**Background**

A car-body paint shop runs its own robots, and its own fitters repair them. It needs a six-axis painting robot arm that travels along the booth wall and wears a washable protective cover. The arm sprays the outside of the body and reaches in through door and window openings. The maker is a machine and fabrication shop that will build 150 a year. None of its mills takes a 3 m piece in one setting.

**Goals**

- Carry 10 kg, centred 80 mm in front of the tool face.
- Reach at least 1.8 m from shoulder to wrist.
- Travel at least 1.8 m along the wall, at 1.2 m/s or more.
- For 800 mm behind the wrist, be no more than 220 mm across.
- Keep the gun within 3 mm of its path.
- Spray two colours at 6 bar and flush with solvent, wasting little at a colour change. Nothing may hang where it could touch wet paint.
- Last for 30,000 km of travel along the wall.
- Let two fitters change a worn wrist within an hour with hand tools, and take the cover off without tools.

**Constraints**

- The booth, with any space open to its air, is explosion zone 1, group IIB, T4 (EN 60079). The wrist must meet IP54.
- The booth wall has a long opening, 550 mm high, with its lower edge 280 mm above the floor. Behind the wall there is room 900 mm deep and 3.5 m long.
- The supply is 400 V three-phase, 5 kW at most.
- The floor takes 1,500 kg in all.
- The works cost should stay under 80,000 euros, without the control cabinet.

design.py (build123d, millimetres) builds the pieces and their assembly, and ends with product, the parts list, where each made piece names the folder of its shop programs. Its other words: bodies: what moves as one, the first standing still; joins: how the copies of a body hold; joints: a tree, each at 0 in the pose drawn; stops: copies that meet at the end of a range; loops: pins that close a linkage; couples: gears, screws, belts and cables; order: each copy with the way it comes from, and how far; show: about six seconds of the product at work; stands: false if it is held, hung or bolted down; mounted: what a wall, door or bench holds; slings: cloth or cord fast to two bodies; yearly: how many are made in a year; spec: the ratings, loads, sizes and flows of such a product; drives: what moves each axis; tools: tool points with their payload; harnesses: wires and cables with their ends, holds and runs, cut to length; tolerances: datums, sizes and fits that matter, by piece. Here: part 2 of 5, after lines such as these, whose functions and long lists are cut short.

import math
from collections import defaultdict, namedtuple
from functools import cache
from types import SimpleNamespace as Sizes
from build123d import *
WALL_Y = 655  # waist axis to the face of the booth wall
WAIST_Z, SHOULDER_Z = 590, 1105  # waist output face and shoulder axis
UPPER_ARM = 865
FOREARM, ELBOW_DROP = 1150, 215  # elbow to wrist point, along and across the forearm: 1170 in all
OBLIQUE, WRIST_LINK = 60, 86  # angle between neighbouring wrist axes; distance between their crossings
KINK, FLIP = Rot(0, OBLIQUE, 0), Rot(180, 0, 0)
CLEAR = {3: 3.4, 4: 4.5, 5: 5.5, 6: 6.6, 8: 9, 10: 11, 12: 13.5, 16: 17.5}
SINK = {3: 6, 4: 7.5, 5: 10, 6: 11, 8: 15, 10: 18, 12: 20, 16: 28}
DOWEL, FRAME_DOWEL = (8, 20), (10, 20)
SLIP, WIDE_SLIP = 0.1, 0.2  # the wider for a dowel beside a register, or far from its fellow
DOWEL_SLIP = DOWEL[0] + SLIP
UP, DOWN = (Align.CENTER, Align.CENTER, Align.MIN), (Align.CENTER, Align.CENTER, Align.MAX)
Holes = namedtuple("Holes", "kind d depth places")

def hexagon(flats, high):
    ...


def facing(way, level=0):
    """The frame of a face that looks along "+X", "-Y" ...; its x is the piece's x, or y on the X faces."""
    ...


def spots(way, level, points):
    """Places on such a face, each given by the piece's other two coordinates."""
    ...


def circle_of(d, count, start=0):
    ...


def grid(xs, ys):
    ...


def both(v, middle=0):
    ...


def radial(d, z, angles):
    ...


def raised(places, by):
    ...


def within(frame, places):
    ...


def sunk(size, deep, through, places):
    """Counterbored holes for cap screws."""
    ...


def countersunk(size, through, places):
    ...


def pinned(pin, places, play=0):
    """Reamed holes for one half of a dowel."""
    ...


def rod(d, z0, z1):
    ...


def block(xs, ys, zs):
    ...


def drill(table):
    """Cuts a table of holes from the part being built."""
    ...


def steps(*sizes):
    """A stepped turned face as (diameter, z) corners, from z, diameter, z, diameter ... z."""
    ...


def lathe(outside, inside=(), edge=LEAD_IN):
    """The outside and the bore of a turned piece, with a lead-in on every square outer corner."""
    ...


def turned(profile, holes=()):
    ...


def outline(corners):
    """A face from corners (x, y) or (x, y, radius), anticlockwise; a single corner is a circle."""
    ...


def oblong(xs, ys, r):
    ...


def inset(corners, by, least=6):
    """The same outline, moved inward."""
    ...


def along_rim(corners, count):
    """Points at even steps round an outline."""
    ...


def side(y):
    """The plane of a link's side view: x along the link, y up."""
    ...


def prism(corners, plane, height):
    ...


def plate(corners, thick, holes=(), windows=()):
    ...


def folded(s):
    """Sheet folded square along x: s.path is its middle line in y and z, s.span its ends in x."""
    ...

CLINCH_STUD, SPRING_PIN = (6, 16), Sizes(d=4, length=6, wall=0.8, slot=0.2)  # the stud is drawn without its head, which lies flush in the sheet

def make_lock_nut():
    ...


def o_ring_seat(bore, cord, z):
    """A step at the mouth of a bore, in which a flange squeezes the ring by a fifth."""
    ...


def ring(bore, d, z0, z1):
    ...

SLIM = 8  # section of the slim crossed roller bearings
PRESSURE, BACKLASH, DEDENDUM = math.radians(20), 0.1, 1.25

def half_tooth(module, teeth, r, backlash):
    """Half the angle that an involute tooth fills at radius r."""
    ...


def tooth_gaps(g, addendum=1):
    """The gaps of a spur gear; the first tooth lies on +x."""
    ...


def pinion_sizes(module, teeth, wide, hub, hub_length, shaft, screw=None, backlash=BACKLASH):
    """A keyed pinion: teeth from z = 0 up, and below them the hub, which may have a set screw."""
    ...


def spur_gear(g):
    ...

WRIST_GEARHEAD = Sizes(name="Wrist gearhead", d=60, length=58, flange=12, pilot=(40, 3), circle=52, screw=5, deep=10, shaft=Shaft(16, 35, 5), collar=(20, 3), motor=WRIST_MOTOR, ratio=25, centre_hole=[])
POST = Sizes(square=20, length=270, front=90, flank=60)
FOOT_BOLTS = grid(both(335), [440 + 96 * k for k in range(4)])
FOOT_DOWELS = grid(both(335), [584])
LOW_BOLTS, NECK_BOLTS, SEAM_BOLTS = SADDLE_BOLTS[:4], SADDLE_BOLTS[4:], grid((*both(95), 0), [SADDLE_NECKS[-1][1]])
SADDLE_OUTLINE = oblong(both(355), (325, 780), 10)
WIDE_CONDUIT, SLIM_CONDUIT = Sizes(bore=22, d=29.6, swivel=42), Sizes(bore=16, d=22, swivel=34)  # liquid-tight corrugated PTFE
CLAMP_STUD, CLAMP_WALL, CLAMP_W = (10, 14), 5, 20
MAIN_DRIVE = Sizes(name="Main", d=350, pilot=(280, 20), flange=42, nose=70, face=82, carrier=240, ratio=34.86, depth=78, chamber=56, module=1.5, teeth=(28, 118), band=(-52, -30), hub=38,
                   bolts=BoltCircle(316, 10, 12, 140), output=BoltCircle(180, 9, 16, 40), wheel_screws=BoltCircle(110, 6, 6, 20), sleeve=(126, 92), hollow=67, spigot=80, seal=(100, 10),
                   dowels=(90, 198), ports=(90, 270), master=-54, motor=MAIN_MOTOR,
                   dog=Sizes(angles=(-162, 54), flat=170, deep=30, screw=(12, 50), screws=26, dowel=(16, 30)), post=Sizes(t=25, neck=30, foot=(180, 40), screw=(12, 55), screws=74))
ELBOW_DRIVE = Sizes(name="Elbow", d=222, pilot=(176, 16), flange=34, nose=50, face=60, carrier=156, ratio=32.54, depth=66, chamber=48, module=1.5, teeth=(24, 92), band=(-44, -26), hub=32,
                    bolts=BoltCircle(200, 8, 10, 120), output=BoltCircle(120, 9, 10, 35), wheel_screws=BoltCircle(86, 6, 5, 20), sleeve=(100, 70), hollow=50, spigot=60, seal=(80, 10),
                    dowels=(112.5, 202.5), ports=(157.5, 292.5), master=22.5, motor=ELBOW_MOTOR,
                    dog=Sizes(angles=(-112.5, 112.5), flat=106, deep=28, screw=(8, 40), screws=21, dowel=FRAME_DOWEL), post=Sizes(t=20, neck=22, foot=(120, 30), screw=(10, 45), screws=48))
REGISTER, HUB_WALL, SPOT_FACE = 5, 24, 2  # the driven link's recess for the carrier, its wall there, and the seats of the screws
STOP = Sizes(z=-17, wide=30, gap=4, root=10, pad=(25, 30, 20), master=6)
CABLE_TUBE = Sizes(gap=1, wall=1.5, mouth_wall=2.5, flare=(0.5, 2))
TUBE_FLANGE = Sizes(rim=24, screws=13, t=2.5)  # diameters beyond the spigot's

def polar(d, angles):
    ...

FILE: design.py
def complete_stop(v):
    """A dog's ends flare so that its pad meets the post squarely. Dog and post have x round the joint, y along it and z outward."""
    dog, post, r = v.dog, v.post, v.d / 2
    dog.flare = round(math.degrees(math.acos(dog.flat / r) + math.asin((post.neck / 2 + STOP.pad[2]) / r)))
    dog.heel = round(math.sqrt(r ** 2 - dog.flat ** 2))
    dog.toe = dog.heel + dog.deep * math.tan(math.radians(dog.flare))
    dog.seats = [Rot(0, 0, a) * Pos(0, 0, STOP.z) * facing("+X", dog.flat) for a in dog.angles]
    dog.holes = [Holes("drill", CLEAR[dog.screw[0]], dog.deep, spots("+Z", dog.deep, grid(both(dog.screws), [0]))), pinned(dog.dowel, [facing("-Z")], SLIP)]
    struck, (half, sole), neck = v.face - REGISTER - STOP.z, (post.foot[0] / 2, post.foot[1]), post.neck / 2
    flank = [(half, 0), (half, sole, 4), (neck, sole, STOP.root), (neck, struck + STOP.wide / 2, 4)]
    post.edge = flank + [(-x, *rest) for x, *rest in flank[::-1]]
    post.holes = [Holes("drill", CLEAR[post.screw[0]], sole, spots("+Y", sole, grid(both(post.screws), [post.t / 2]))), pinned(dog.dowel, spots("-Y", 0, [(0, post.t / 2)]), SLIP),
                  Holes("ream", STOP.master, post.t, spots("+Z", post.t, [(0, struck)]))]


def complete(v):
    """Sizes that follow from a drive's own."""
    m, wide = v.motor, v.band[1] - v.band[0]
    v.centres = v.module * sum(v.teeth) / 2
    v.gearing = v.ratio * v.teeth[1] / v.teeth[0]
    v.bolt_spots = circle_of(v.bolts.d, v.bolts.count)[1:]  # none over the motor
    v.dowel_spots = polar(v.bolts.d, v.dowels)
    v.pinion = pinion_sizes(v.module, v.teeth[0], wide + 3, v.hub, 13, m.shaft, (5, 6))
    v.wheel = Sizes(module=v.module, teeth=v.teeth[1], backlash=BACKLASH, band=v.band, profile=lathe(steps(v.band[0], v.module * (v.teeth[1] + 2), v.band[1]), steps(v.band[0], v.sleeve[1], v.band[1])),
                    holes=sunk(v.wheel_screws.size, wide + 8 - v.wheel_screws.length, wide, spots("-Z", v.band[0], circle_of(*v.wheel_screws[:2]))))
    v.wheel.holes.append(Holes("thread", 8, wide, spots("-Z", v.band[0], circle_of(v.wheel_screws.d + 2, 2, 30))))  # for jacking it off
    v.tube = v.hollow - 2 * CABLE_TUBE.gap
    bore, (flare, flare_length) = v.tube - 2 * CABLE_TUBE.wall, CABLE_TUBE.flare
    v.tube_profile = lathe(steps(-v.depth, v.spigot - 0.1, -v.chamber, v.spigot + TUBE_FLANGE.rim, TUBE_FLANGE.t - v.chamber, v.tube, v.face),
                           [(v.spigot - 2 * CABLE_TUBE.mouth_wall, -v.depth), (bore, -v.chamber), (bore, v.face - flare_length), (bore + 2 * flare, v.face)])
    motor, tube_screws, ports = Pos(v.centres, 0), circle_of(v.spigot + TUBE_FLANGE.screws, 3, 60), radial(v.d, 14 - v.chamber, v.ports)
    v.tube_holes = countersunk(3, TUBE_FLANGE.t, spots("+Z", TUBE_FLANGE.t - v.chamber, tube_screws))
    v.o_rings = [(v.spigot, 2, -v.chamber), (v.pilot[0], 3, 0)]
    complete_stop(v)
    v.side_holes = [Holes("drill", 5, (v.d - v.pilot[0]) / 2 + 1, ports), Holes("tap", 8, 14, ports), Holes("ream", STOP.master, 10, radial(v.d, STOP.z, [v.master])), pinned(v.dog.dowel, v.dog.seats),
                    Holes("tap", v.dog.screw[0], v.dog.screw[1] - v.dog.deep + 2, [seat * Pos(x, 0) for seat in v.dog.seats for x in both(v.dog.screws)])]
    v.case_holes = [Holes("bore", v.pilot[0], v.chamber, spots("+Z", 0, [(0, 0)])), Holes("bore", v.spigot, v.depth - v.chamber, spots("+Z", -v.chamber, [(0, 0)])),
                    Holes("drill", CLEAR[v.bolts.size], v.depth, spots("+Z", 0, v.bolt_spots)),
                    Holes("bore", m.pilot[0], m.pilot[1] + 1, spots("-Z", -v.depth, [(v.centres, 0)])), Holes("bore", v.module * (v.teeth[0] + 2) + 5, v.depth + v.band[1] + 5, spots("-Z", -v.depth, [(v.centres, 0)])),
                    Holes("tap", m.screw[0], m.screw[1] - m.flange + 2, within(motor, spots("-Z", -v.depth, circle_of(m.circle, 4, 45)))),
                    Holes("ream", DOWEL_SLIP, DOWEL[1] / 2 + 1, spots("-Z", -v.depth, v.dowel_spots)), Holes("tap", 3, 7, spots("+Z", -v.chamber, tube_screws)),
                    *(o_ring_seat(*seal) for seal in v.o_rings), *v.side_holes]
    v.output_threads = [Holes("thread", v.output.size, v.output.length - 13, spots("+Z", v.face, circle_of(*v.output[:2])))]
    v.output_dowel = polar(v.output.d, [180])
    v.input_threads = [Holes("thread", v.wheel_screws.size, 8, spots("-Z", v.band[1], circle_of(*v.wheel_screws[:2])))]
    v.ear = oblong((0, v.centres + m.square / 2 + 9), both(m.square / 2 + 9), 14)
    v.window = oblong((-v.spigot / 2 - 12, v.centres + m.square / 2 + 3), both(m.square / 2 + 3), 12)  # lets the motor and the cables into the housing


complete(MAIN_DRIVE)
complete(ELBOW_DRIVE)
TURRET_FAR = 92
ARM_NEAR = TURRET_FAR + MAIN_DRIVE.depth + MAIN_DRIVE.face - REGISTER
ELBOW_FAR = ARM_NEAR + REGISTER - ELBOW_DRIVE.face - ELBOW_DRIVE.depth
WAIST_SEAT = Location(Plane((0, 0, WAIST_Z + MAIN_DRIVE.face), x_dir=(-1, 0, 0), z_dir=(0, 0, -1)))  # in the turret
SHOULDER_SEAT = Pos(0, 0, SHOULDER_Z) * facing("+Y", TURRET_FAR + MAIN_DRIVE.depth)
ELBOW_SEAT = facing("+Y", ELBOW_FAR + ELBOW_DRIVE.depth) * Rot(0, 0, 90)  # in the elbow housing


def module_holes(v, seat, kind, deep):
    """What a housing needs to carry a drive module."""
    return [Holes(kind, v.bolts.size, deep, within(seat, spots("+Z", -v.depth, v.bolt_spots))), Holes("ream", DOWEL[0], DOWEL[1] / 2 + 1, within(seat, spots("+Z", -v.depth, v.dowel_spots)))]


def hub_holes(v, face):
    """What a link needs to sit on a reducer's carrier; face lies on the link and looks at the reducer."""
    bolts = circle_of(*v.output[:2])
    return [Holes("sink", SINK[v.output.size], 2 * SPOT_FACE, within(face, spots("-Z", -HUB_WALL - SPOT_FACE, bolts))), Holes("drill", CLEAR[v.output.size], HUB_WALL - REGISTER, within(face, spots("+Z", -REGISTER, bolts))),
            Holes("bore", v.carrier, REGISTER, [face]), Holes("bore", v.seal[0], HUB_WALL - REGISTER + 1, [face * Pos(0, 0, -REGISTER)]),
            pinned(DOWEL, within(face, spots("+Z", -REGISTER, v.output_dowel)), WIDE_SLIP)]


def post_seat(v, face, angle):
    """Where a stop post stands on that face of a link."""
    return face * Rot(0, 0, angle) * facing("+X", v.d / 2 + STOP.gap)


def post_holes(v, seat, wall):
    middle = v.post.t / 2
    return [Holes("thread", v.post.screw[0], wall + 1, within(seat, spots("+Y", 0, grid(both(v.post.screws), [middle])))), pinned(v.dog.dowel, within(seat, spots("+Y", 0, [(0, middle)])))]


def case_foot(v, play):
    with BuildSketch() as foot:
        Circle(v.d / 2 + play)
        add(outline(inset(v.ear, -play)))
        fillet([corner for corner in foot.vertices() if abs(math.hypot(corner.X, corner.Y) - v.d / 2 - play) < 0.01], 12)
    return foot.sketch.face()


def gear_case(v):
    with BuildPart() as case:
        extrude(Plane.XY.offset(-v.depth) * case_foot(v, 0), v.depth - v.chamber)
        Cylinder(v.d / 2, v.chamber, align=DOWN)
        add([seat * block(both(v.dog.toe), (-STOP.wide / 2 - 1, -STOP.z), (0, v.dog.deep)) for seat in v.dog.seats], mode=Mode.SUBTRACT)
        drill(v.case_holes)
    return case.part


def main_races(v, play):
    """The reducer's two angular contact bearings, between case and carrier."""
    d = v.carrier - 0.05 + play
    return [(d, -v.pilot[1]), (d, 0), (d - 20, 10), (d - 20, v.nose - 25), (d, v.nose - 15), (d, v.nose)]


def reducer_case(v):
    return turned(lathe(steps(-v.pilot[1], v.pilot[0] - 0.05, 0, v.d - 3, v.flange, v.pilot[0], v.nose), main_races(v, 0.1)),
                  [Holes("drill", CLEAR[v.bolts.size], v.flange, spots("+Z", v.flange, circle_of(*v.bolts[:2])))])


def reducer_carrier(v):
    return turned(lathe(main_races(v, 0)[:-1] + [(v.carrier - 0.05, v.face)], steps(-v.pilot[1], v.seal[0], 0, v.seal[0] + 10, 12, v.seal[0], v.face)),
                  [*v.output_threads, pinned(DOWEL, spots("+Z", v.face, v.output_dowel))])


def reducer_input(v):
    low, high = v.band[1] - 6, v.face - v.seal[1] - 2
    return turned(lathe(steps(low, v.sleeve[1] - 0.04, v.band[1], v.sleeve[0], v.band[1] + 8, v.seal[0] - 0.08, 0.1, v.seal[0] + 9, 11.9, v.seal[0] - 0.08, high), steps(low, v.hollow, high)), v.input_threads)


@cache
def make_main_gear_case():
    return gear_case(MAIN_DRIVE)


def make_elbow_gear_case():
    return gear_case(ELBOW_DRIVE)


@cache
def make_main_pinion():
    return spur_gear(MAIN_DRIVE.pinion)


def make_elbow_pinion():
    return spur_gear(ELBOW_DRIVE.pinion)


@cache
def make_main_centre_wheel():
    return spur_gear(MAIN_DRIVE.wheel)


def make_elbow_centre_wheel():
    return spur_gear(ELBOW_DRIVE.wheel)


def make_main_cable_tube():
    return turned(MAIN_DRIVE.tube_profile, MAIN_DRIVE.tube_holes)


def make_elbow_cable_tube():
    return turned(ELBOW_DRIVE.tube_profile, ELBOW_DRIVE.tube_holes)


def make_main_stop_post():
    return plate(MAIN_DRIVE.post.edge, MAIN_DRIVE.post.t, MAIN_DRIVE.post.holes)


def make_elbow_stop_post():
    return plate(ELBOW_DRIVE.post.edge, ELBOW_DRIVE.post.t, ELBOW_DRIVE.post.holes)


def stop_dog(dog):
    with BuildPart() as piece:
        with BuildSketch(Plane.XZ):
            Polygon((-dog.heel, 0), (dog.heel, 0), (dog.toe, dog.deep), (-dog.toe, dog.deep), align=None)
        extrude(amount=STOP.wide / 2, both=True)
        drill(dog.holes)
    return piece.part


def make_main_stop_dog():
    return stop_dog(MAIN_DRIVE.dog)


def make_elbow_stop_dog():
    return stop_dog(ELBOW_DRIVE.dog)


def make_stop_pad():
    with BuildPart() as pad:
        Box(*STOP.pad, align=UP)
        fillet(pad.edges().group_by(Axis.Z)[-1], 2)
    return pad.part


# ---------------------------------------------------------------- access lids of the pressurised housings
# Each screw and stud whose thread goes through the wall of a housing takes thread sealant.
LID_T, GASKET_T, GASKET_SET = 4, 1.5, 1.25  # a gasket is drawn as cut, and squeezed by a sixth
LID_STACK = LID_T + GASKET_SET
STOCK, DRAFT = 3, 1.5  # of the castings


def screw_windows(screws):
    return [[(x, y, 3.5)] for x, y in screws]


def lid_sizes(edge, rim, count, screws_in=9):
    screws = along_rim(inset(edge, screws_in), count)
    return Sizes(edge=edge, opening=inset(edge, rim, 12), screws=screws, holes=screw_windows(screws))


def lid_threads(lid, plane, deep):
    return Holes("thread", 6, deep, within(Location(plane), spots("+Z", 0, lid.screws)))


def lid_plate(lid, holes=()):
    return plate(lid.edge, LID_T, holes, lid.holes)


def lid_gasket(lid):
    return plate(lid.edge, GASKET_T, (), [lid.opening, *lid.holes])


HUB_LID = lid_sizes([(0, 0, 126)], 19, 8)
ARM_LID = lid_sizes([(0, 0, 88)], 17, 6, 8)
HATCH = lid_sizes(oblong(both(150), both(95), 25), 22, 10)

# The saddle shuts its open back, on flange sealant.
BASE = Sizes(nose=150, heel=240, bottom=420, neck=(228, 400), back=745, wall=10, foot=(355, 414, 24))
BASE_TOP, TOP_LID_Z, LOW_LID_Z = WAIST_Z + REGISTER, BASE.back + STOCK, BASE.bottom - STOCK
FOOT_Y, FOOT_CREST, FOOT_SEAT = WALL_Y - BASE.foot[2], SADDLE_OUTLINE[2][1], Sizes(x=322, z=TOP_LID_Z + 1, run_out=62.5, stock=10)
BASE_LIDS = dict(nose=(HUB_LID, Plane(facing("-Z", LOW_LID_Z))), service=(HATCH, Plane(Pos(0, 470) * facing("-Z", LOW_LID_Z))), top=(HATCH, Plane(Pos(0, 515) * facing("+Z", TOP_LID_Z))))
WAIST_POST, BASE_CLAMP = post_seat(MAIN_DRIVE, Pos(0, 0, BASE_TOP), 72), (52, 208)
BASE_EARTH = (-52, 208)
SPACER = Sizes(flats=17, length=120, stud=(10, 14), at=polar(478, both(38, 90)))  # two carry the skirt's ring, outside the way of the stop dog
BASE_HOLES = [*hub_holes(MAIN_DRIVE, Pos(0, 0, BASE_TOP)), *(lid_threads(lid, plane, BASE.wall + STOCK + 1) for lid, plane in BASE_LIDS.values()),
              *post_holes(MAIN_DRIVE, WAIST_POST, HUB_WALL), Holes("thread", CLAMP_STUD[0], HUB_WALL + 1, spots("+Z", BASE_TOP, [BASE_CLAMP])),
              Holes("thread", 6, HUB_WALL + 1, spots("+Z", BASE_TOP, [BASE_EARTH])), Holes("tap", SPACER.stud[0], SPACER.stud[1] + 3, spots("+Z", BASE_TOP, SPACER.at)),
              Holes("drill", CLEAR[12], BASE.foot[2], spots("+Y", WALL_Y, NECK_BOLTS + SEAM_BOLTS)),
              Holes("drill", CLEAR[16], BASE.foot[2], spots("+Y", WALL_Y, FOOT_BOLTS)), pinned(FRAME_DOWEL, spots("+Y", WALL_Y, FOOT_DOWELS), WIDE_SLIP)]


def tapered_link(d0, d1, length):
    """The outline round two circles on the x axis."""
    turn = math.degrees(math.acos((d0 - d1) / 2 / length))
    (a, b), (c, d) = polar(d0, both(turn)), [(x + length, y) for x, y in polar(d1, both(turn))]
    with BuildSketch() as sketch:
        with BuildLine():
            ThreePointArc(b, (-d0 / 2, 0), a)
            Line(a, c)
            ThreePointArc(c, (length + d1 / 2, 0), d)
            Line(d, b)
        make_face()
    return sketch.sketch.face()


def drafted(face, height, angle=DRAFT):
    """A prism on a face whose sides lean in."""
    with BuildPart() as solid:
        extrude(face, height)
        draft([f for f in solid.faces() if abs(f.normal_at().dot(face.normal_at())) < 0.5], Plane(face), angle)
    return solid.part


def base_shape(wall, roof, end):
    with BuildPart() as shape:
        add(drafted(Pos(0, 0, BASE.bottom + wall) * Rot(0, 0, 90) * tapered_link(2 * (BASE.nose - wall), 2 * (BASE.heel + 10 - wall), WALL_Y + 100), BASE.back - BASE.bottom + 10))
        add(prism([(-200, 0), (end, 0), (end, BASE.back - wall), (BASE.neck[1] + wall / 2, BASE.back - wall, 40), (BASE.neck[0] + 12, roof, 30), (-200, roof)], Plane.YZ.offset(-400), 800), mode=Mode.INTERSECT)
    return shape.part


def base_outside():
    foot = oblong(both(BASE.foot[0] + 6), (FOOT_Y - FOOT_SEAT.stock, WALL_Y + 60), 10)
    with BuildPart() as body:
        add(base_shape(0, BASE_TOP + STOCK, WALL_Y))
        add(drafted(Plane.XY.offset(BASE.bottom) * outline(foot), FOOT_CREST - BASE.bottom, 1.1))
        add(drafted(-(Plane.XY.offset(BASE.bottom) * outline(foot)), BASE.bottom - BASE.foot[1], 3))
        for lid, plane in BASE_LIDS.values():
            add(drafted(plane.offset(-STOCK) * outline(inset(lid.edge, -4)), 2 * STOCK, 20))
    return body.part


def base_room(reach=STOCK + 1):
    """The core; reach is how far it stands out of the openings."""
    with BuildPart() as room:
        add(base_shape(BASE.wall, BASE_TOP - HUB_WALL, WALL_Y + 30))
        for lid, plane in BASE_LIDS.values():
            add(drafted(plane.offset(-20) * outline(lid.opening), 20 + reach, 2))
    return room.part


def make_base():
    with BuildPart() as base:
        add(base_outside())
        add(base_room(), mode=Mode.SUBTRACT)
        add([prism(inset(lid.edge, -6), plane, 10) for lid, plane in BASE_LIDS.values()], mode=Mode.SUBTRACT)
        add([block(both(400), (WALL_Y, 800), (0, 900)), block(both(400), both(800), (0, LOW_LID_Z)), block(both(400), (-200, BASE.neck[0]), (BASE_TOP, 900))], mode=Mode.SUBTRACT)
        with BuildSketch(), Locations(*grid(both(FOOT_SEAT.x + 50), [FOOT_Y - FOOT_SEAT.run_out])):
            SlotCenterToCenter(100, 2 * FOOT_SEAT.run_out)
        extrude(amount=FOOT_CREST, mode=Mode.SUBTRACT)
        add(block(both(400), (0, FOOT_Y), (FOOT_SEAT.z, 900)), mode=Mode.SUBTRACT)
        drill(BASE_HOLES)
    return base.part


# ---------------------------------------------------------------- turret: holds the waist and shoulder motors
TURRET_FLOOR, TURRET_NEAR = WAIST_Z + MAIN_DRIVE.face + MAIN_DRIVE.depth, -130
TURRET_WALL, TURRET_SOLE = 20, 32
TURRET_SIDE = [(-202, TURRET_FLOOR - 6, 4), (202, TURRET_FLOOR - 6, 4), (202, SHOULDER_Z + 180, 110), (-202, SHOULDER_Z + 180, 190)]
TURRET_ROOM = inset([(x, max(z, TURRET_FLOOR + TURRET_SOLE - TURRET_WALL), r) for x, z, r in TURRET_SIDE], TURRET_WALL, 12)
TURRET_LUG = Sizes(side=oblong((20, 160), both(45, TURRET_SIDE[2][1] + 15), 12), wide=22)  # to lift and clamp it by
TURRET_SILL = TURRET_FLOOR + 62
TURRET_LID, TURRET_LID_PLANE = lid_sizes(inset([(x, max(z, TURRET_SILL), r) for x, z, r in TURRET_ROOM], -15), 17, 12, 8), side(TURRET_NEAR)
HOOP_D, HOOP_T = 494, 10
HOOP_Z, HOOP_SCREWS, TURRET_CLAMP = TURRET_FLOOR - HOOP_T, grid(both(188), (-105, 83)), (0, 1015)
TURRET_EARTH = (-100, 1105)
TURRET_HOLES = [*module_holes(MAIN_DRIVE, WAIST_SEAT, "tap", 23), *module_holes(MAIN_DRIVE, SHOULDER_SEAT, "thread", TURRET_WALL + 2),
                lid_threads(TURRET_LID, TURRET_LID_PLANE, 14)._replace(kind="tap"), Holes("tap", 6, 18, spots("-Z", TURRET_FLOOR, HOOP_SCREWS)),
                Holes("thread", CLAMP_STUD[0], TURRET_WALL + 1, spots("+Y", TURRET_FAR, [TURRET_CLAMP])), Holes("thread", 6, TURRET_WALL + 1, spots("+Y", TURRET_FAR, [TURRET_EARTH]))]
TURRET_WINDOWS = [(MAIN_DRIVE.window, Plane(seat).offset(-MAIN_DRIVE.depth), deep + 1) for seat, deep in ((WAIST_SEAT, TURRET_SOLE), (SHOULDER_SEAT, TURRET_WALL + 4))]
HOOP_HOLES = [Holes("drill", CLEAR[6], HOOP_T, spots("+Z", HOOP_T, HOOP_SCREWS))]


def turret_outside():
    face, lug, low, rim = side(0) * outline(TURRET_SIDE), side(0) * outline(TURRET_LUG.side), TURRET_SIDE[0][1], MAIN_DRIVE.d + 6
    with BuildPart() as body:
        add([drafted(face, STOCK - TURRET_NEAR), drafted(-face, TURRET_FAR + STOCK)])
        add(turned(Sizes(outside=[(40, low + 0.5), (rim, low + 4.5), (rim, TURRET_FLOOR + TURRET_SOLE), (40, TURRET_FLOOR + TURRET_SOLE + 12)], inside=[])))
        add([drafted(half, TURRET_LUG.wide / 2) for half in (lug, -lug)])
    return body.part


def turret_room(reach=STOCK + 1):
    with BuildPart() as room:
        extrude(side(TURRET_FAR - TURRET_WALL) * outline(TURRET_ROOM), TURRET_FAR - 2 * TURRET_WALL - TURRET_NEAR)
        fillet(room.edges().group_by(Axis.Y)[-1], 4)
        extrude(TURRET_LID_PLANE.offset(-TURRET_WALL) * outline(TURRET_LID.opening), TURRET_WALL + reach)
    return room.part


def make_turret():
    with BuildPart() as turret:
        add(turret_outside())
        add(turret_room(), mode=Mode.SUBTRACT)
        add([block(both(300), both(300), (0, TURRET_FLOOR)), block(both(300), (TURRET_FAR, 300), (TURRET_FLOOR + 60, 2000))], mode=Mode.SUBTRACT)
        add(block(both(300), (-300, TURRET_NEAR), (TURRET_SILL - 20, 2000)), mode=Mode.SUBTRACT)
        add([prism(corners, plane, -deep) for corners, plane, deep in TURRET_WINDOWS], mode=Mode.SUBTRACT)
        drill(TURRET_HOLES)
    return turret.part


# ---------------------------------------------------------------- upper arm
ARM_SHAPE = Sizes(hubs=(304, 208), deep=118, near_wall=16, wall=11, far_wall=7, edge=12)
ARM_FAR, CABINET_X = ARM_NEAR + ARM_SHAPE.deep + STOCK, 490
ARM_LIDS = [(HUB_LID, Plane(facing("+Y", ARM_FAR))), (ARM_LID, Plane(Pos(CABINET_X, 0) * facing("+Y", ARM_FAR))), (ARM_LID, Plane(Pos(UPPER_ARM, 0) * facing("+Y", ARM_FAR)))]
ARM_POSTS = [(v, post_seat(v, Pos(x, 0) * facing("-Y", ARM_NEAR), angle)) for v, x, angle in ((MAIN_DRIVE, 0, -1), (ELBOW_DRIVE, UPPER_ARM, 185))]
DOWEL_BOSS = oblong((0, 236), both(44), 40)  # the hub's thick wall runs on under the shoulder's stop post, so that its dowel sits in a blind hole
ARM_CLAMPS, ARM_EARTH = [(290, 0), (660, 0)], (460, -45)
CABINET_SEAT = Pos(CABINET_X, 0, 30) * facing("-Y", ARM_NEAR) * Rot(0, 0, 101)  # in the upper arm: z away from it, y toward the shoulder
CABINET_SCREWS, CABINET_FOOT_SCREWS, CABINET_PORT = grid(both(60, -40), both(115)), grid(both(60, -40), [-158]), (-30, 0)
GLAND_D = 70  # the gland keeps the purge air in the arm: each conduit and each cable has a way of its own, with this bore and place
PORT_WAYS = dict(supply=(WIDE_CONDUIT.d, (8, 14)), gun=(SLIM_CONDUIT.d, (9, -17)), pump=(6.5, (-20, -12)), changer=(4.7, (-23, 4)), block=(5, (-17, 18)))
ARM_HOLES = [*hub_holes(MAIN_DRIVE, facing("-Y", ARM_NEAR)), *hub_holes(ELBOW_DRIVE, Pos(UPPER_ARM, 0) * facing("-Y", ARM_NEAR)),
             *(lid_threads(lid, plane, ARM_SHAPE.far_wall + STOCK + 1) for lid, plane in ARM_LIDS),
             *(h for v, seat in ARM_POSTS for h in post_holes(v, seat, ARM_SHAPE.near_wall)), Holes("thread", CLAMP_STUD[0], ARM_SHAPE.near_wall + 1, spots("-Y", ARM_NEAR, ARM_CLAMPS)),
             Holes("thread", 6, ARM_SHAPE.near_wall + 1, spots("-Y", ARM_NEAR, [ARM_EARTH])),
             Holes("thread", 8, ARM_SHAPE.near_wall + 1, within(CABINET_SEAT, spots("+Z", 0, CABINET_SCREWS + CABINET_FOOT_SCREWS))), Holes("bore", GLAND_D, ARM_SHAPE.near_wall + 1, [CABINET_SEAT * Pos(*CABINET_PORT)])]


def arm_shape(wall, near, far_wall, edge):
    with BuildPart() as shape:
        add(drafted(facing("+Y", near) * tapered_link(*(d - 2 * wall for d in ARM_SHAPE.hubs), UPPER_ARM), ARM_NEAR + ARM_SHAPE.deep - far_wall - near))
        fillet(shape.edges().group_by(Axis.Y)[-1], edge)
    return shape.part


def upper_arm_outside():
    with BuildPart() as body:
        add(arm_shape(0, ARM_NEAR - STOCK, 0, ARM_SHAPE.edge))
        for lid, plane in ARM_LIDS:
            add(drafted(plane.offset(-STOCK) * outline(inset(lid.edge, -2)), 2 * STOCK, 20))
    return body.part


def upper_arm_room(reach=STOCK + 1):
    with BuildPart() as room:
        add(arm_shape(ARM_SHAPE.wall, ARM_NEAR + ARM_SHAPE.near_wall, ARM_SHAPE.far_wall, 3))
        for x, v in ((0, MAIN_DRIVE), (UPPER_ARM, ELBOW_DRIVE)):
            add(drafted(Pos(x, 0) * facing("+Y", ARM_NEAR) * outline([(0, 0, v.carrier / 2 + 44)]), HUB_WALL, 45), mode=Mode.SUBTRACT)
        add(drafted(facing("+Y", ARM_NEAR) * outline(DOWEL_BOSS), HUB_WALL, 45), mode=Mode.SUBTRACT)
        for lid, plane in ARM_LIDS:
            add(drafted(plane.offset(-14) * outline(lid.opening), 14 + reach, 2))
    return room.part


def make_upper_arm():
    with BuildPart() as arm:
        add(upper_arm_outside())
        add(upper_arm_room(), mode=Mode.SUBTRACT)
        add(block((-200, 1200), (ARM_NEAR, ARM_FAR), both(200)), mode=Mode.INTERSECT)
        drill(ARM_HOLES)
    return arm.part


# ---------------------------------------------------------------- paint cabinet on the upper arm, and the purge plate in the base
PAD_T, COVER_Y = 4, -200  # hook and loop pads; the cloth's flat near side
CABINET = Sizes(half=145, deep=ARM_NEAR - COVER_Y - PAD_T - 3, t=3, lid_t=1.5)
CABINET_POSTS = grid(both(CABINET.half - POST.square / 2), (40, CABINET.deep - 30))
Unit = namedtuple("Unit", "body dome ports screws")  # a bought block on z = 0, screwed from below, with its ports on top
PORT_BOSS = 12
COLOUR_CHANGER = Unit((60, 130, 45), None, dict(colour_a=(-15, -45), colour_b=(-15, -20), solvent=(-15, 5), valves=(15, -40), out=(0, 48)), 50)
GEAR_PUMP = Unit((60, 150, 50), None, dict(motor=(0, 55), inlet=(-16, -55), out=(16, -55)), 50)
PAINT_REGULATOR = Unit((55, 110, 30), (50, 32), dict(out=(0, -42), inlet=(0, 42)), 20)
# The valve block follows the pump. Its relief valve and its dump valve open into the dump hose, its sensor stops the pump, and its trigger valve pilots the gun's needle.
VALVE_BLOCK = Unit((110, 56, 45), None, dict(zip(("pilot", "air", "dump", "valves", "trigger", "spray", "paint", "inlet"), grid((-39, -13, 13, 39), both(14)))), 18)
PURGE_REGULATOR = Unit((90, 50, 45), (44, 55), dict(inlet=(-34, 0), out=(34, 0)), 15)
PRESSURE_SWITCH = Unit((70, 40, 25), (32, 14), dict(contact=(-26, 0)), 12)
CHEEK = facing("-Y", POST.length / 2)
PAINT_UNITS = {"Colour changer": (COLOUR_CHANGER, CHEEK * Pos(-90, 260)), "Paint regulator": (PAINT_REGULATOR, CHEEK * Pos(0, 266)), "Gear pump": (GEAR_PUMP, CHEEK * Pos(90, 279)),
               "Valve block": (VALVE_BLOCK, CHEEK * Pos(30, 150))}
PURGE_UNITS = {"Purge regulator": (PURGE_REGULATOR, FLIP * Pos(75, 30)), "Pressure switch": (PRESSURE_SWITCH, FLIP * Pos(80, -40))}


def unit_threads(u):
    return [Holes("thread", 6, 16, spots("-Z", 0, grid([0], both(u.screws))))]


def unit_screws(units, through):
    return [p for u, place in units.values() for p in raised(within(place, unit_threads(u)[0].places), through)]


def process_unit(u):
    with BuildPart() as unit:
        Box(*u.body, align=UP)
        fillet(unit.edges().filter_by(Axis.Z), 5)
        if u.dome:
            add(turned(lathe([*steps(u.body[2], u.dome[0], u.body[2] + u.dome[1] / 2), (u.dome[0] / 2, u.body[2] + u.dome[1])])))
        add([Pos(*p) * rod(14, u.body[2], u.body[2] + PORT_BOSS) for p in u.ports.values()])
        drill([*unit_threads(u), Holes("sink", 6, PORT_BOSS, spots("+Z", u.body[2] + PORT_BOSS, u.ports.values()))])
    return unit.part


CHEEK_Y, CABINET_WIDE = POST.length / 2 + CABINET.t / 2, POST.length / 2 + CABINET.t

# Both halves are screwed to the arm, the top by a foot flange; posts and lids join them to a box, whose walls take its weight in their own planes.
PAINT_CABINET = Sizes(t=CABINET.t, radius=4, span=both(CABINET.half - 0.5), path=[(-POST.length / 2, CABINET.t / 2), (CHEEK_Y, CABINET.t / 2), (CHEEK_Y, CABINET.deep - 1.5)],
                      holes=[Holes("drill", CLEAR[8], CABINET.t, spots("+Z", CABINET.t, CABINET_SCREWS)), Holes("drill", GLAND_D + 10, CABINET.t, spots("+Z", CABINET.t, [CABINET_PORT])),
                             Holes("drill", CLEAR[6], CABINET.t, spots("+Y", CABINET_WIDE, CABINET_POSTS)), Holes("drill", CLEAR[6], CABINET.t, unit_screws(PAINT_UNITS, CABINET.t))])
CABINET_TOP = Sizes(t=CABINET.t, radius=4, span=PAINT_CABINET.span, path=[(CABINET_FOOT_SCREWS[0][1] - 14, CABINET.t / 2), (-CHEEK_Y, CABINET.t / 2), (-CHEEK_Y, CABINET.deep + CABINET.t / 2), (CABINET_WIDE, CABINET.deep + CABINET.t / 2)],
                    holes=[Holes("drill", CLEAR[6], CABINET.t, spots("-Y", -CABINET_WIDE, CABINET_POSTS)), Holes("drill", CLEAR[8], CABINET.t, spots("+Z", CABINET.t, CABINET_FOOT_SCREWS))])
CABINET_LID = Sizes(edge=oblong(both(CABINET_WIDE), (1, CABINET.deep + CABINET.t), 7), screws=grid(both(POST.front), [z for _, z in CABINET_POSTS[:2]]))
CABINET_LID.holes = screw_windows(CABINET_LID.screws)
BOARD = Sizes(size=(130, 100), t=1.6, holes=grid(both(60), both(45)), standoff=12)
BOARD_SEAT = FLIP * Pos(-55, 0, BOARD.standoff)  # on the purge plate
PURGE_HOLES = [Holes("drill", CLEAR[6], LID_T, unit_screws(PURGE_UNITS, LID_T)), Holes("thread", 3, LID_T, within(BOARD_SEAT, spots("+Z", -BOARD.standoff, BOARD.holes))),
               Holes("drill", 4, LID_T, [PURGE_UNITS["Pressure switch"][1]])]  # opens the reference side of the switch to the booth


@cache
def make_standoff():
    with BuildPart() as standoff:
        add(hexagon(5.5, BOARD.standoff))
        Cylinder(1.5, LID_T, align=DOWN)
        drill(STANDOFF_THREAD)
    return standoff.part


STANDOFF_THREAD = [Holes("thread", 3, 7, [Pos(0, 0, BOARD.standoff)])]

# ---------------------------------------------------------------- elbow housing: holds the elbow motor and the three wrist motors
ELBOW_NEAR, ELBOW_FRONT = -112, 112
ELBOW_WALLS = Sizes(side=9, near=12, far=20, front=26)
ELBOW_FAR_SIDE = [(-66, -158, 30), (66, -158, 30), (118, -60, 60), (118, 302, 8), (-74, 302, 32), (-116, 60, 120), (-116, -50, 80)]
ELBOW_NEAR_SIDE = inset([*ELBOW_FAR_SIDE[:4], (-80, 196, 32), *ELBOW_FAR_SIDE[5:]], 4.5, 3)
ELBOW_LID = lid_sizes([(-56, -144, 24), (56, -144, 24), (106, -54, 46), (106, 274, 24), (-66, 184, 24), (-102, 58, 100), (-102, -46, 66)], 24, 10, 13)
ELBOW_RIB = Sizes(section=oblong((-146, -102), both(12, 30), 6), length=160)  # to lift and clamp it by
VENT_AT, ELBOW_CLAMP, ELBOW_EARTH = (0, 60), (60, 0), (-40, -15)
VENT = Sizes(thread=(32, 1.5, 14), head=(50, 12), bore=26, socket=(9.5, 0, -24), nut=(41, 6))  # the purge air's only way out, at the far end from its inlet
VENT_WINDOW = [(*VENT_AT, VENT.thread[0] / 2 + 0.3)]
FOREARM_BOLTS, FOREARM_DOWELS = [(-92, 54), (-98, -50), (-60, -122), (96, -112), (108, -60), (90, 62)], [(-98, 5), (20, -120)]  # sideways and up from the forearm's axis
FRONT_FACE = Pos(0, 0, ELBOW_DROP) * facing("+X", ELBOW_FRONT)
ELBOW_WINDOWS = [(ELBOW_DRIVE.window, Plane(ELBOW_SEAT).offset(-ELBOW_DRIVE.depth), ELBOW_WALLS.far + 1),
                 ([(-84, -106, 12), (80, -106, 12), (80, -28, 6), (105, -28, 12), (105, 40, 12), (-30, 40, 12), (-84, -38, 12)], Plane(FRONT_FACE), ELBOW_WALLS.front + 1)]
ELBOW_HOLES = [*module_holes(ELBOW_DRIVE, ELBOW_SEAT, "tap", 23), lid_threads(ELBOW_LID, side(ELBOW_NEAR), 14)._replace(kind="tap"),
               Holes("tap", 10, 19, within(FRONT_FACE, spots("+Z", 0, FOREARM_BOLTS))), Holes("ream", DOWEL_SLIP, 11, within(FRONT_FACE, spots("+Z", 0, FOREARM_DOWELS))),
               Holes("thread", CLAMP_STUD[0], ELBOW_WALLS.front + 1, spots("+X", ELBOW_FRONT, [ELBOW_CLAMP])), Holes("thread", 6, ELBOW_WALLS.front + 1, spots("+X", ELBOW_FRONT, [ELBOW_EARTH]))]


def elbow_section(y, wall):
    share = (ELBOW_FAR + STOCK - y) / (ELBOW_FAR - ELBOW_NEAR + 2 * STOCK)
    corners = [tuple(u + share * (v - u) for u, v in zip(a, b)) for a, b in zip(ELBOW_FAR_SIDE, ELBOW_NEAR_SIDE)]
    return side(y) * outline(inset(corners, wall, 3))


def elbow_housing_outside():
    with BuildPart() as body:
        loft([elbow_section(ELBOW_FAR + STOCK, 0), elbow_section(ELBOW_NEAR - STOCK, 0)], ruled=True)
        add(drafted(side(ELBOW_FAR + STOCK) * outline(ELBOW_RIB.section), ELBOW_RIB.length))
    return body.part


def elbow_housing_room(reach=STOCK + 1):
    with BuildPart() as room:
        loft([elbow_section(y, ELBOW_WALLS.side) for y in (ELBOW_FAR - ELBOW_WALLS.far, ELBOW_NEAR + ELBOW_WALLS.near)], ruled=True)
        split(bisect_by=Plane.YZ.offset(ELBOW_FRONT - ELBOW_WALLS.front), keep=Keep.BOTTOM)
        add(drafted(side(ELBOW_NEAR + 14) * outline(ELBOW_LID.opening), 14 + reach, 2))
    return room.part


def make_elbow_housing():
    with BuildPart() as housing:
        add(elbow_housing_outside())
        add(elbow_housing_room(), mode=Mode.SUBTRACT)
        add(block((-200, ELBOW_FRONT), (ELBOW_NEAR, ELBOW_FAR), both(400)), mode=Mode.INTERSECT)
        add([prism(corners, plane, -deep) for corners, plane, deep in ELBOW_WINDOWS], mode=Mode.SUBTRACT)
        drill(ELBOW_HOLES)
    return housing.part


def make_hub_lid():
    return lid_plate(HUB_LID)


def make_hub_gasket():
    return lid_gasket(HUB_LID)


def make_arm_lid():
    return lid_plate(ARM_LID)


def make_arm_gasket():
    return lid_gasket(ARM_LID)


def make_base_lid():
    return lid_plate(HATCH)


def make_purge_plate():
    return lid_plate(HATCH, PURGE_HOLES)


def make_base_gasket():
    return lid_gasket(HATCH)


def make_turret_lid():
    return lid_plate(TURRET_LID)


def make_turret_gasket():
    return lid_gasket(TURRET_LID)


def make_elbow_lid():
    return plate(ELBOW_LID.edge, LID_T, (), [*ELBOW_LID.holes, VENT_WINDOW])


def make_elbow_gasket():
    return lid_gasket(ELBOW_LID)


def hoop_window():
    return Rot(0, 0, 180) * case_foot(MAIN_DRIVE, 2)


def make_cover_hoop():
    with BuildPart() as hoop_plate:
        add(plate([(0, 0, HOOP_D / 2)], HOOP_T, HOOP_HOLES))
        extrude(hoop_window(), HOOP_T, mode=Mode.SUBTRACT)
    return hoop_plate.part


def make_cabinet_gland():
    wall = ARM_SHAPE.near_wall
    return turned(lathe(steps(-wall - 4, GLAND_D + 8, -wall, GLAND_D, 0, GLAND_D + 8, 4)), [Holes("drill", d, wall + 8, [Pos(*at, 4)]) for d, at in PORT_WAYS.values()])


def make_paint_cabinet():
    return folded(PAINT_CABINET)


def make_cabinet_top():
    return folded(CABINET_TOP)


def make_cabinet_lid():
    return plate(CABINET_LID.edge, CABINET.lid_t, (), CABINET_LID.holes)


def make_encoder_board():
    return plate(oblong(both(BOARD.size[0] / 2), both(BOARD.size[1] / 2), 3), BOARD.t, [Holes("drill", 3.2, BOARD.t, spots("+Z", BOARD.t, BOARD.holes))])


def make_relief_vent():
    with BuildPart() as vent:
        add(turned(lathe(steps(-VENT.thread[2], VENT.thread[0], 0, *VENT.head), steps(-VENT.thread[2], VENT.bore, VENT.head[1]))))
        with Locations(VENT.socket):
            Cylinder(6, 16, align=UP)
        drill([Holes("sink", 8, 7, [Pos(VENT.socket) * FLIP])])
    return vent.part


def make_vent_nut():
    with BuildPart() as nut:
        add(hexagon(*VENT.nut))
        Hole(VENT.thread[0] / 2)
    return nut.part


EARTH_SHANK, EARTH_COLLAR, EARTH_PIN, LUG_T = 12, 4, 11, 1


def make_earth_stud():
    return hexagon(13, EARTH_COLLAR) + rod(6, -EARTH_SHANK, EARTH_COLLAR + EARTH_PIN)


def make_earth_nut():
    return make_lock_nut()


# ---------------------------------------------------------------- forearm; z runs along it from the elbow
TUBE_D, TUBE_WALL, COLLAR_D, WRIST_D = 122, 5, 194, 148
ROOT_Z, BELL_Z, TUBE_Z, FRONT_Z = 194, (268, 330, 346), (322, 1030), FOREARM - 87
CUFF = (180, 212)
PLATE_Z, CASE_Z, CHAMBER_Z, NECK_BORE = ELBOW_FRONT + 8, 174, 166, 140
ROOT_SCREWS = circle_of(168, 8, 22.5)
RIM_SCREWS, NOSE_SCREWS = circle_of(138, 6, 30), circle_of(108, 6, 30)
ROOT_COLLAR = lathe([*steps(ROOT_Z - 4, NECK_BORE - 0.12, ROOT_Z, COLLAR_D, BELL_Z[0]), (COLLAR_D - 6, BELL_Z[0] + 12), (TUBE_D + 16, BELL_Z[1]), (TUBE_D + 8, BELL_Z[2])],
                    steps(ROOT_Z - 4, 116, ROOT_Z + SLIM, 111, 250, 99, 262, 111, TUBE_Z[0], TUBE_D + 0.1, BELL_Z[2]))
PORT = radial(COLLAR_D, 238, [104])
ROOT_HOLES = [Holes("tap", 10, 21, spots("-Z", ROOT_Z, ROOT_SCREWS)), Holes("tap", 8, 14, PORT), Holes("drill", 5, 44, PORT)]  # the port greases the rear bearing; the collar's throat dams the grease, and passes the roll line's socket
FRONT_NECK = (TUBE_D + 8, FRONT_Z - 17)
FRONT_COLLAR = lathe(steps(FRONT_Z - 48, *FRONT_NECK, WRIST_D, FRONT_Z + 2), steps(FRONT_Z - 48, TUBE_D + 0.1, TUBE_Z[1], 119, FRONT_Z - SLIM - 1, 121, FRONT_Z - SLIM, 126, FRONT_Z + 2))
FRONT_HOLES = sunk(4, 4, 19, spots("-Z", FRONT_NECK[1], RIM_SCREWS))


def cross_pins(hub, tube, z):
    """The spring pins that tie a socket or a wheel to its tube: three at the wrist, six at the elbow."""
    return Holes("ream", SPRING_PIN.d, (hub - tube) / 2 + DRIVE_WALL + 0.5, radial(hub, z, range(0, 360, 60 if z < ROOT_Z else 120)))


# The three drive lines, outermost first. Each wheel carries the rear bearing of the next
# A line is built on the bench: its wheel and its spline socket are bonded to the ground tube with retaining compound, and then reamed and pinned with it. It slides in from the elbow.
# The wrist plugs into the sockets by its three hubs, the longest spline first, and comes off by the six screws of the front collar. The greased splines take up the forearm's growth with heat.
DRIVE_WALL, WRIST_MODULE = 2.5, 2
SPLINE = Sizes(module=1, backlash=0.03, run_out=21, end_room=1, seat=25, wall=3.5)  # side fit; a socket's broach passes through the seat of its tube
TIGHT = 0.02  # m5, under the inner rings of the rear bearings and of the bend line's
WRIST_BACKLASH = 0.04  # modules a mesh, in the wrist's spur and bevel gears, which is 0.5 each way at the nozzle; the pairs are lapped after hardening, a step that their programs leave out
WRIST_PINION = pinion_sizes(WRIST_MODULE, 32, 10, 30, 12, WRIST_GEARHEAD.shaft, (5, 6), WRIST_BACKLASH * WRIST_MODULE / 2)
ROLL_LINE = Sizes(name="Roll", d=90, start=168, pinned=181, nose=(-149, -129), hub=105, teeth=56, band=(154, 164), bearing=(100, ROOT_Z), angle=-125, rise=17,
                  profile=lathe(steps(154, 116, 164, 105, ROOT_Z, 100 + TIGHT, ROOT_Z + SLIM), steps(154, 96, 162, 91, 164, 90.05, ROOT_Z + SLIM)))
BEND_LINE = Sizes(name="Bend", d=70, start=143, pinned=149, nose=(-94, -77), hub=85, teeth=48, band=(134, 144), bearing=(80, 154), angle=-55, rise=0,
                  profile=lathe(steps(134, 100, 144, 85, 154, 80 + TIGHT, 162), steps(134, 76, 142, 70.05, 162)))
TOOL_LINE = Sizes(name="Tool", d=50, start=101, pinned=117, nose=(-85, -71), hub=60, teeth=40, band=(122, 132), bearing=(60, 134), angle=5, rise=0,
                  profile=lathe(steps(100, 60, 122, 84, 132, 65, 134, 60 + TIGHT, 142), steps(100, 50.05, 142), 0.4))
LINES = (ROLL_LINE, BEND_LINE, TOOL_LINE)
for line in LINES:
    mouth, end = FOREARM + line.nose[1], FOREARM + line.nose[0] - SPLINE.end_room
    line.span, line.pins = (line.start, end), (line.pinned, end - SPLINE.seat / 2)
    line.module, line.backlash, line.holes = WRIST_MODULE, WRIST_PINION.backlash, [cross_pins(line.hub, line.d, line.pinned)]
    line.tube_holes = [cross_pins(line.d, line.d, z) for z in line.pins]
    line.motor_at = polar(WRIST_MODULE * (line.teeth + WRIST_PINION.teeth), [line.angle])[0]
    line.socket = Sizes(module=SPLINE.module, teeth=line.d - 3, backlash=0, band=(end, mouth), holes=[cross_pins(line.d + 2 * SPLINE.wall, line.d, line.pins[1])],
                        profile=lathe(steps(end - SPLINE.seat, line.d + 2 * SPLINE.wall, mouth), steps(end - SPLINE.seat, line.d + 0.05, end, line.d - 5, mouth)))
CASE_OUTLINE = [(-72, -138, 20), (110, -128, 20), (125, -60, 40), (122, 20, 60), (106, 74, 20), (44, 99, 60), (-44, 99, 60), (-108, 66, 20), (-114, -56, 30)]
PINION_ROOM = WRIST_MODULE * (WRIST_PINION.teeth + 2) + 4
WRIST_CASE_HOLES = [*sunk(10, CASE_Z + 3 - PLATE_Z, ROOT_Z - PLATE_Z, spots("-Z", PLATE_Z, ROOT_SCREWS)), *sunk(10, 9, CASE_Z - PLATE_Z, spots("+Z", CASE_Z, FOREARM_BOLTS)),
                    Holes("ream", DOWEL[0], 13, spots("-Z", PLATE_Z, FOREARM_DOWELS)), Holes("bore", NECK_BORE, ROOT_Z - PLATE_Z, spots("-Z", PLATE_Z, [(0, 0)])),
                    Holes("bore", PINION_ROOM, CHAMBER_Z - PLATE_Z, spots("-Z", PLATE_Z, [line.motor_at for line in LINES]))]
CASE_PORTS = spots("+Y", 99, [(0, 150)]) + spots("-Y", -132, [(46, 150)])  # to fill and drain the spur gears' grease; the case's flat joints take flange sealant
CASE_PORT_HOLES = [Holes("drill", 5, 32, CASE_PORTS), Holes("tap", 8, 14, CASE_PORTS)]
# The seal cap in the motor plate carries the seal of the tool wheel's hub and the conduit's grommet: the pressurised room ends here
HUB_SEAL, HUB_SEAL_Z, CAP_SEAT, GROMMET = (TOOL_LINE.hub, 70, 7), 103, 74, Sizes(d=45, wide=12, z=82)
# Forward the three lines bear on each other's rear bearings and on the root collar, backward on a dry thrust washer in the cap, with 0.5 of end play.
THRUST_WASHER, THRUST_Z = (42, 66, 1.5), 98
SEAL_CAP = lathe(steps(GROMMET.z, CAP_SEAT + 3, ELBOW_FRONT, CAP_SEAT - 0.06, PLATE_Z - 0.5), steps(GROMMET.z, GROMMET.d, THRUST_Z, THRUST_WASHER[1] + 0.5, HUB_SEAL_Z, HUB_SEAL[1], PLATE_Z - 0.5), 0.4)
# Each gearhead's pilot sits in an eccentric ring, whose dot marks the thick side. The fitter turns it until the mesh has its backlash and bonds it there; it is drawn in mid-range
ECCENTRIC = Sizes(d=44, high=WRIST_GEARHEAD.pilot[1], throw=0.3, edge=0.3)
ECCENTRIC.profile = lathe(steps(0, ECCENTRIC.d - 0.04, ECCENTRIC.high), edge=ECCENTRIC.edge)
ECCENTRIC.holes = [Holes("bore", WRIST_GEARHEAD.pilot[0], ECCENTRIC.high, [Pos(ECCENTRIC.throw, 0, ECCENTRIC.high)]), Holes("drill", 1, 0.5, [Pos(1.2 - ECCENTRIC.d / 2, 0, ECCENTRIC.high)])]
GEARHEAD_SCREWS = [p for line in LINES for p in within(Pos(*line.motor_at), spots("+Z", 8 + line.rise, circle_of(WRIST_GEARHEAD.circle, 4, 45)))]
GEARHEAD_SINKS, ECCENTRIC_SEATS = Holes("sink", 11, 2.5, GEARHEAD_SCREWS), Holes("bore", ECCENTRIC.d, ECCENTRIC.high + 0.2, [spots("-Z", line.rise, [line.motor_at])[0] for line in LINES])
MOTOR_PLATE_HOLES = [Holes("drill", 6, 8, GEARHEAD_SCREWS), GEARHEAD_SINKS, Holes("drill", CLEAR[10], 8, spots("+Z", 8, FOREARM_BOLTS)),
                     Holes("ream", DOWEL[0], 8, spots("+Z", 8, FOREARM_DOWELS)), Holes("bore", CAP_SEAT, 8, spots("+Z", 8, [(0, 0)])),
                     Holes("bore", WRIST_GEARHEAD.collar[0] + 4, 8 - ECCENTRIC.high, [Pos(*line.motor_at, 8 + line.rise) for line in LINES]),
                     Holes("bore", WRIST_GEARHEAD.d + 1, ROLL_LINE.rise, spots("-Z", 0, [ROLL_LINE.motor_at])), ECCENTRIC_SEATS]
MOTOR_BOSS = PINION_ROOM - 2  # brings the roll gearhead up to its wheel


def make_wrist_gear_case():
    with BuildPart() as case:
        extrude(Plane.XY.offset(PLATE_Z) * outline(CASE_OUTLINE), CASE_Z - PLATE_Z)
        add(rod(COLLAR_D, CASE_Z, ROOT_Z))
        drill(WRIST_CASE_HOLES + CASE_PORT_HOLES)
    return case.part


def plain_tube(d, wall, span, holes=()):
    return turned(Sizes(outside=steps(span[0], d, span[1]), inside=steps(span[0], d - 2 * wall, span[1])), holes)


def make_motor_plate():
    with BuildPart() as motor_plate:
        extrude(outline(CASE_OUTLINE), PLATE_Z - ELBOW_FRONT)
        with Locations(ROLL_LINE.motor_at):
            Cylinder(MOTOR_BOSS / 2, PLATE_Z - ELBOW_FRONT + ROLL_LINE.rise, align=UP)
        drill(MOTOR_PLATE_HOLES)
    return motor_plate.part


def make_eccentric_ring():
    return turned(ECCENTRIC.profile, ECCENTRIC.holes)


def make_seal_cap():
    return turned(SEAL_CAP)


def make_thrust_washer():
    bore, d, t = THRUST_WASHER
    return plain_tube(d, (d - bore) / 2, (0, t))


def make_conduit_grommet():
    return ring(SLIM_CONDUIT.d, GROMMET.d, 0, GROMMET.wide)


def make_root_collar():
    return turned(ROOT_COLLAR, ROOT_HOLES)


def make_forearm_tube():
    return plain_tube(TUBE_D, TUBE_WALL, TUBE_Z)


def make_front_collar():
    return turned(FRONT_COLLAR, FRONT_HOLES)


def make_roll_tube():
    return plain_tube(ROLL_LINE.d, DRIVE_WALL, ROLL_LINE.span, ROLL_LINE.tube_holes)


def make_bend_tube():
    return plain_tube(BEND_LINE.d, DRIVE_WALL, BEND_LINE.span, BEND_LINE.tube_holes)


def make_tool_tube():
    return plain_tube(TOOL_LINE.d, DRIVE_WALL, TOOL_LINE.span, TOOL_LINE.tube_holes)


def spline_socket(g):
    with BuildPart() as broach:
        add(rod(g.module * (g.teeth + 2 * DEDENDUM), *g.band))
        add(tooth_gaps(g, DEDENDUM), mode=Mode.SUBTRACT)
    with BuildPart() as socket:
        add(turned(g.profile, g.holes))
        add(broach.part, mode=Mode.SUBTRACT)
    return socket.part


def make_roll_spline_socket():
    return spline_socket(ROLL_LINE.socket)


def make_bend_spline_socket():
    return spline_socket(BEND_LINE.socket)


def make_tool_spline_socket():
    return spline_socket(TOOL_LINE.socket)


def make_roll_wheel():
    return spur_gear(ROLL_LINE)


def make_bend_wheel():
    return spur_gear(BEND_LINE)


def make_tool_wheel():
    return spur_gear(TOOL_LINE)


@cache
def make_wrist_pinion():
    return spur_gear(WRIST_PINION)


# ---------------------------------------------------------------- hollow wrist; z is counted from the crossing of two axes
WRIST_BORE = 45
RACE_Z, INNER_RACE_Z, JOINT_Z = 42, 38, 52  # where the main and the inner bearings begin, and the joint's face
SEAL_Z, SEAL_W, RETAINER_Z = 51, 4, 57
# Shims are chosen at assembly. The one under a main bearing sets the mesh of the bend or flange bevels, a gear shim behind each tool bevel gear that of their pair.
# Retainers and bevel gears stand off their seats by the nip, so that their screws clamp the bearings' rings; a race shim brings the second ring under a bend bevel gear up to it.
SHIM_T, NIP = 0.5, 0.3
BEND_END, TOOL_END = INNER_RACE_Z + NIP, 34  # end faces of the spigots that carry those gears
FLANGE_Z, FLANGE_D, FLANGE_PILOT, PILOT_PLAY = 68, 99, 50, 0.1
LARGE_SCREWS, SMALL_SCREWS, FLANGE_SCREWS = circle_of(88, 8), circle_of(53, 6), circle_of(91, 6, 30)
CONE, BEVEL_MODULE, BEVEL_FACE, BEVEL_ROOT = math.radians(90 - OBLIQUE / 2), 2.5, 9, 1.15


def on_cone(distance, height):
    """Radius and z of a point that lies so far along the pitch cone and so high above it."""
    return distance * math.sin(CONE) + height * math.cos(CONE), distance * math.cos(CONE) - height * math.sin(CONE)


def bevel_sizes(teeth, back, bore):
    """A ring bevel gear with its apex at the origin. back and bore go on from the toothed head, back as z, diameter, z ..., bore as diameter, z ..."""
    far = BEVEL_MODULE * teeth / 2 / math.sin(CONE)
    toe = 1 - BEVEL_FACE / far
    (r0, z0), (r1, z1), (r2, web) = on_cone(far * toe, BEVEL_MODULE * toe), on_cone(far, BEVEL_MODULE), on_cone(far * toe, -BEVEL_ROOT * BEVEL_MODULE * toe - 0.5)
    return Sizes(teeth=teeth, far=far, toe=toe, web=web, register=bore[2:3], profile=lathe([(2 * r0, z0), *steps(z1, 2 * r1, *back)], [(2 * r0 - 0.8, z0), (2 * r2, web), *steps(web, *bore)], 0.4))


def bevel_flank(g, height):
    """Half the width of a gap at the heel, so high above the pitch cone."""
    teeth = g.teeth / math.cos(CONE)
    r = BEVEL_MODULE * teeth / 2 + height
    return r * (math.pi / teeth - half_tooth(BEVEL_MODULE, teeth, r, WRIST_BACKLASH * BEVEL_MODULE / 2))


def bevel_gear(g):
    def section(share):
        left, right = ([Vector(on_cone(g.far, h)[0], way * bevel_flank(g, h), on_cone(g.far, h)[1]) * share for h in (-BEVEL_ROOT * BEVEL_MODULE, 0, 1.2 * BEVEL_MODULE)] for way in (1, -1))
        return Wire([Edge.make_three_point_arc(*left), Edge.make_line(left[2], right[2]), Edge.make_three_point_arc(*right[::-1]), Edge.make_line(right[0], left[0])])
    gap = Solid.make_loft([section(g.toe - 0.04), section(1.1)], ruled=True)
    with BuildPart() as gear:
        add(turned(g.profile, g.holes))
        add([Rot(0, 0, 360 * (k + 0.5) / g.teeth) * gap for k in range(g.teeth)], mode=Mode.SUBTRACT)
    return gear.part


BEND_BEVEL = bevel_sizes(46, (40, 115, RACE_Z), (71, INNER_RACE_Z, 100, RACE_Z))
TOOL_BEVEL = bevel_sizes(32, (29, 66, INNER_RACE_Z - SHIM_T), (WRIST_BORE, TOOL_END - NIP, 60.05, INNER_RACE_Z - SHIM_T))
IDLER_BEVEL = bevel_sizes(32, (29, 65, WRIST_LINK - INNER_RACE_Z - SLIM, 60, WRIST_LINK - TOOL_END), (WRIST_BORE, WRIST_LINK - TOOL_END))
FLANGE_BEVEL = bevel_sizes(32, (33, 85, RACE_Z), (WRIST_BORE, INNER_RACE_Z - NIP, 80.05, RACE_Z))
for gear, size, seat, back, pattern in ((BEND_BEVEL, 4, 34.5, INNER_RACE_Z, LARGE_SCREWS), (TOOL_BEVEL, 3, 29, TOOL_END - NIP, SMALL_SCREWS), (FLANGE_BEVEL, 3, 32, INNER_RACE_Z, SMALL_SCREWS)):
    gear.holes = sunk(size, seat - gear.web, back - gear.web, spots("-Z", gear.web, pattern))
IDLER_BEVEL.register, IDLER_BEVEL.holes = [60], [Holes("tap", 3, 8, spots("+Z", WRIST_LINK - TOOL_END, SMALL_SCREWS))]


def zero_mark(d, z, angle):
    """One of the two dots that line up across a wrist joint at its zero."""
    return Holes("drill", 2, 1, radial(d, z, [angle]))


def splined_hub(line, outside, inside, holes):
    """A hub whose nose enters that line's socket. outside goes on from the neck in which the hob runs out, as diameter, z ...; inside from the nose's bore, as z, diameter, z ..."""
    (tip, root), teeth = line.nose, line.socket.teeth
    pitch = SPLINE.module * teeth
    return Sizes(module=SPLINE.module, teeth=teeth, backlash=SPLINE.backlash, band=line.nose, holes=holes, neck=pitch - 3,
                 profile=lathe(steps(tip, pitch + 2 * SPLINE.module, root, pitch - 3, root + SPLINE.run_out, *outside), steps(tip, pitch - 8, *inside)))


MARKS = Sizes(roll=105, bend=90, tool=0, z=RETAINER_Z - 2.5)
NUT = Sizes(d=105, pitch=1.5, span=(-108, -97))
RACE_END, INNER_RACE_END = RACE_Z + SLIM, INNER_RACE_Z + SLIM
ROLL_HUB = splined_hub(ROLL_LINE, (NUT.d, -94.5, 110, -79, WRIST_D, -JOINT_Z - NIP, 126 - PILOT_PLAY, -RACE_END), (-58, 121, -RACE_END),
                       [*sunk(4, 6, 27, spots("-Z", -79, RIM_SCREWS)), zero_mark(WRIST_D, -76, MARKS.roll)])
RING_NUT = lathe(steps(-107, 115, -95), steps(-107, NUT.d, -98, NUT.d + 1.5, -95))
NUT_HOLES = [Holes("drill", 4, 2, radial(115, -101, (0, 90, 180, 270))), Holes("thread", 4, 5.5, radial(115, -102.5, (45, 225)))]  # for a hook spanner, and two locking screws
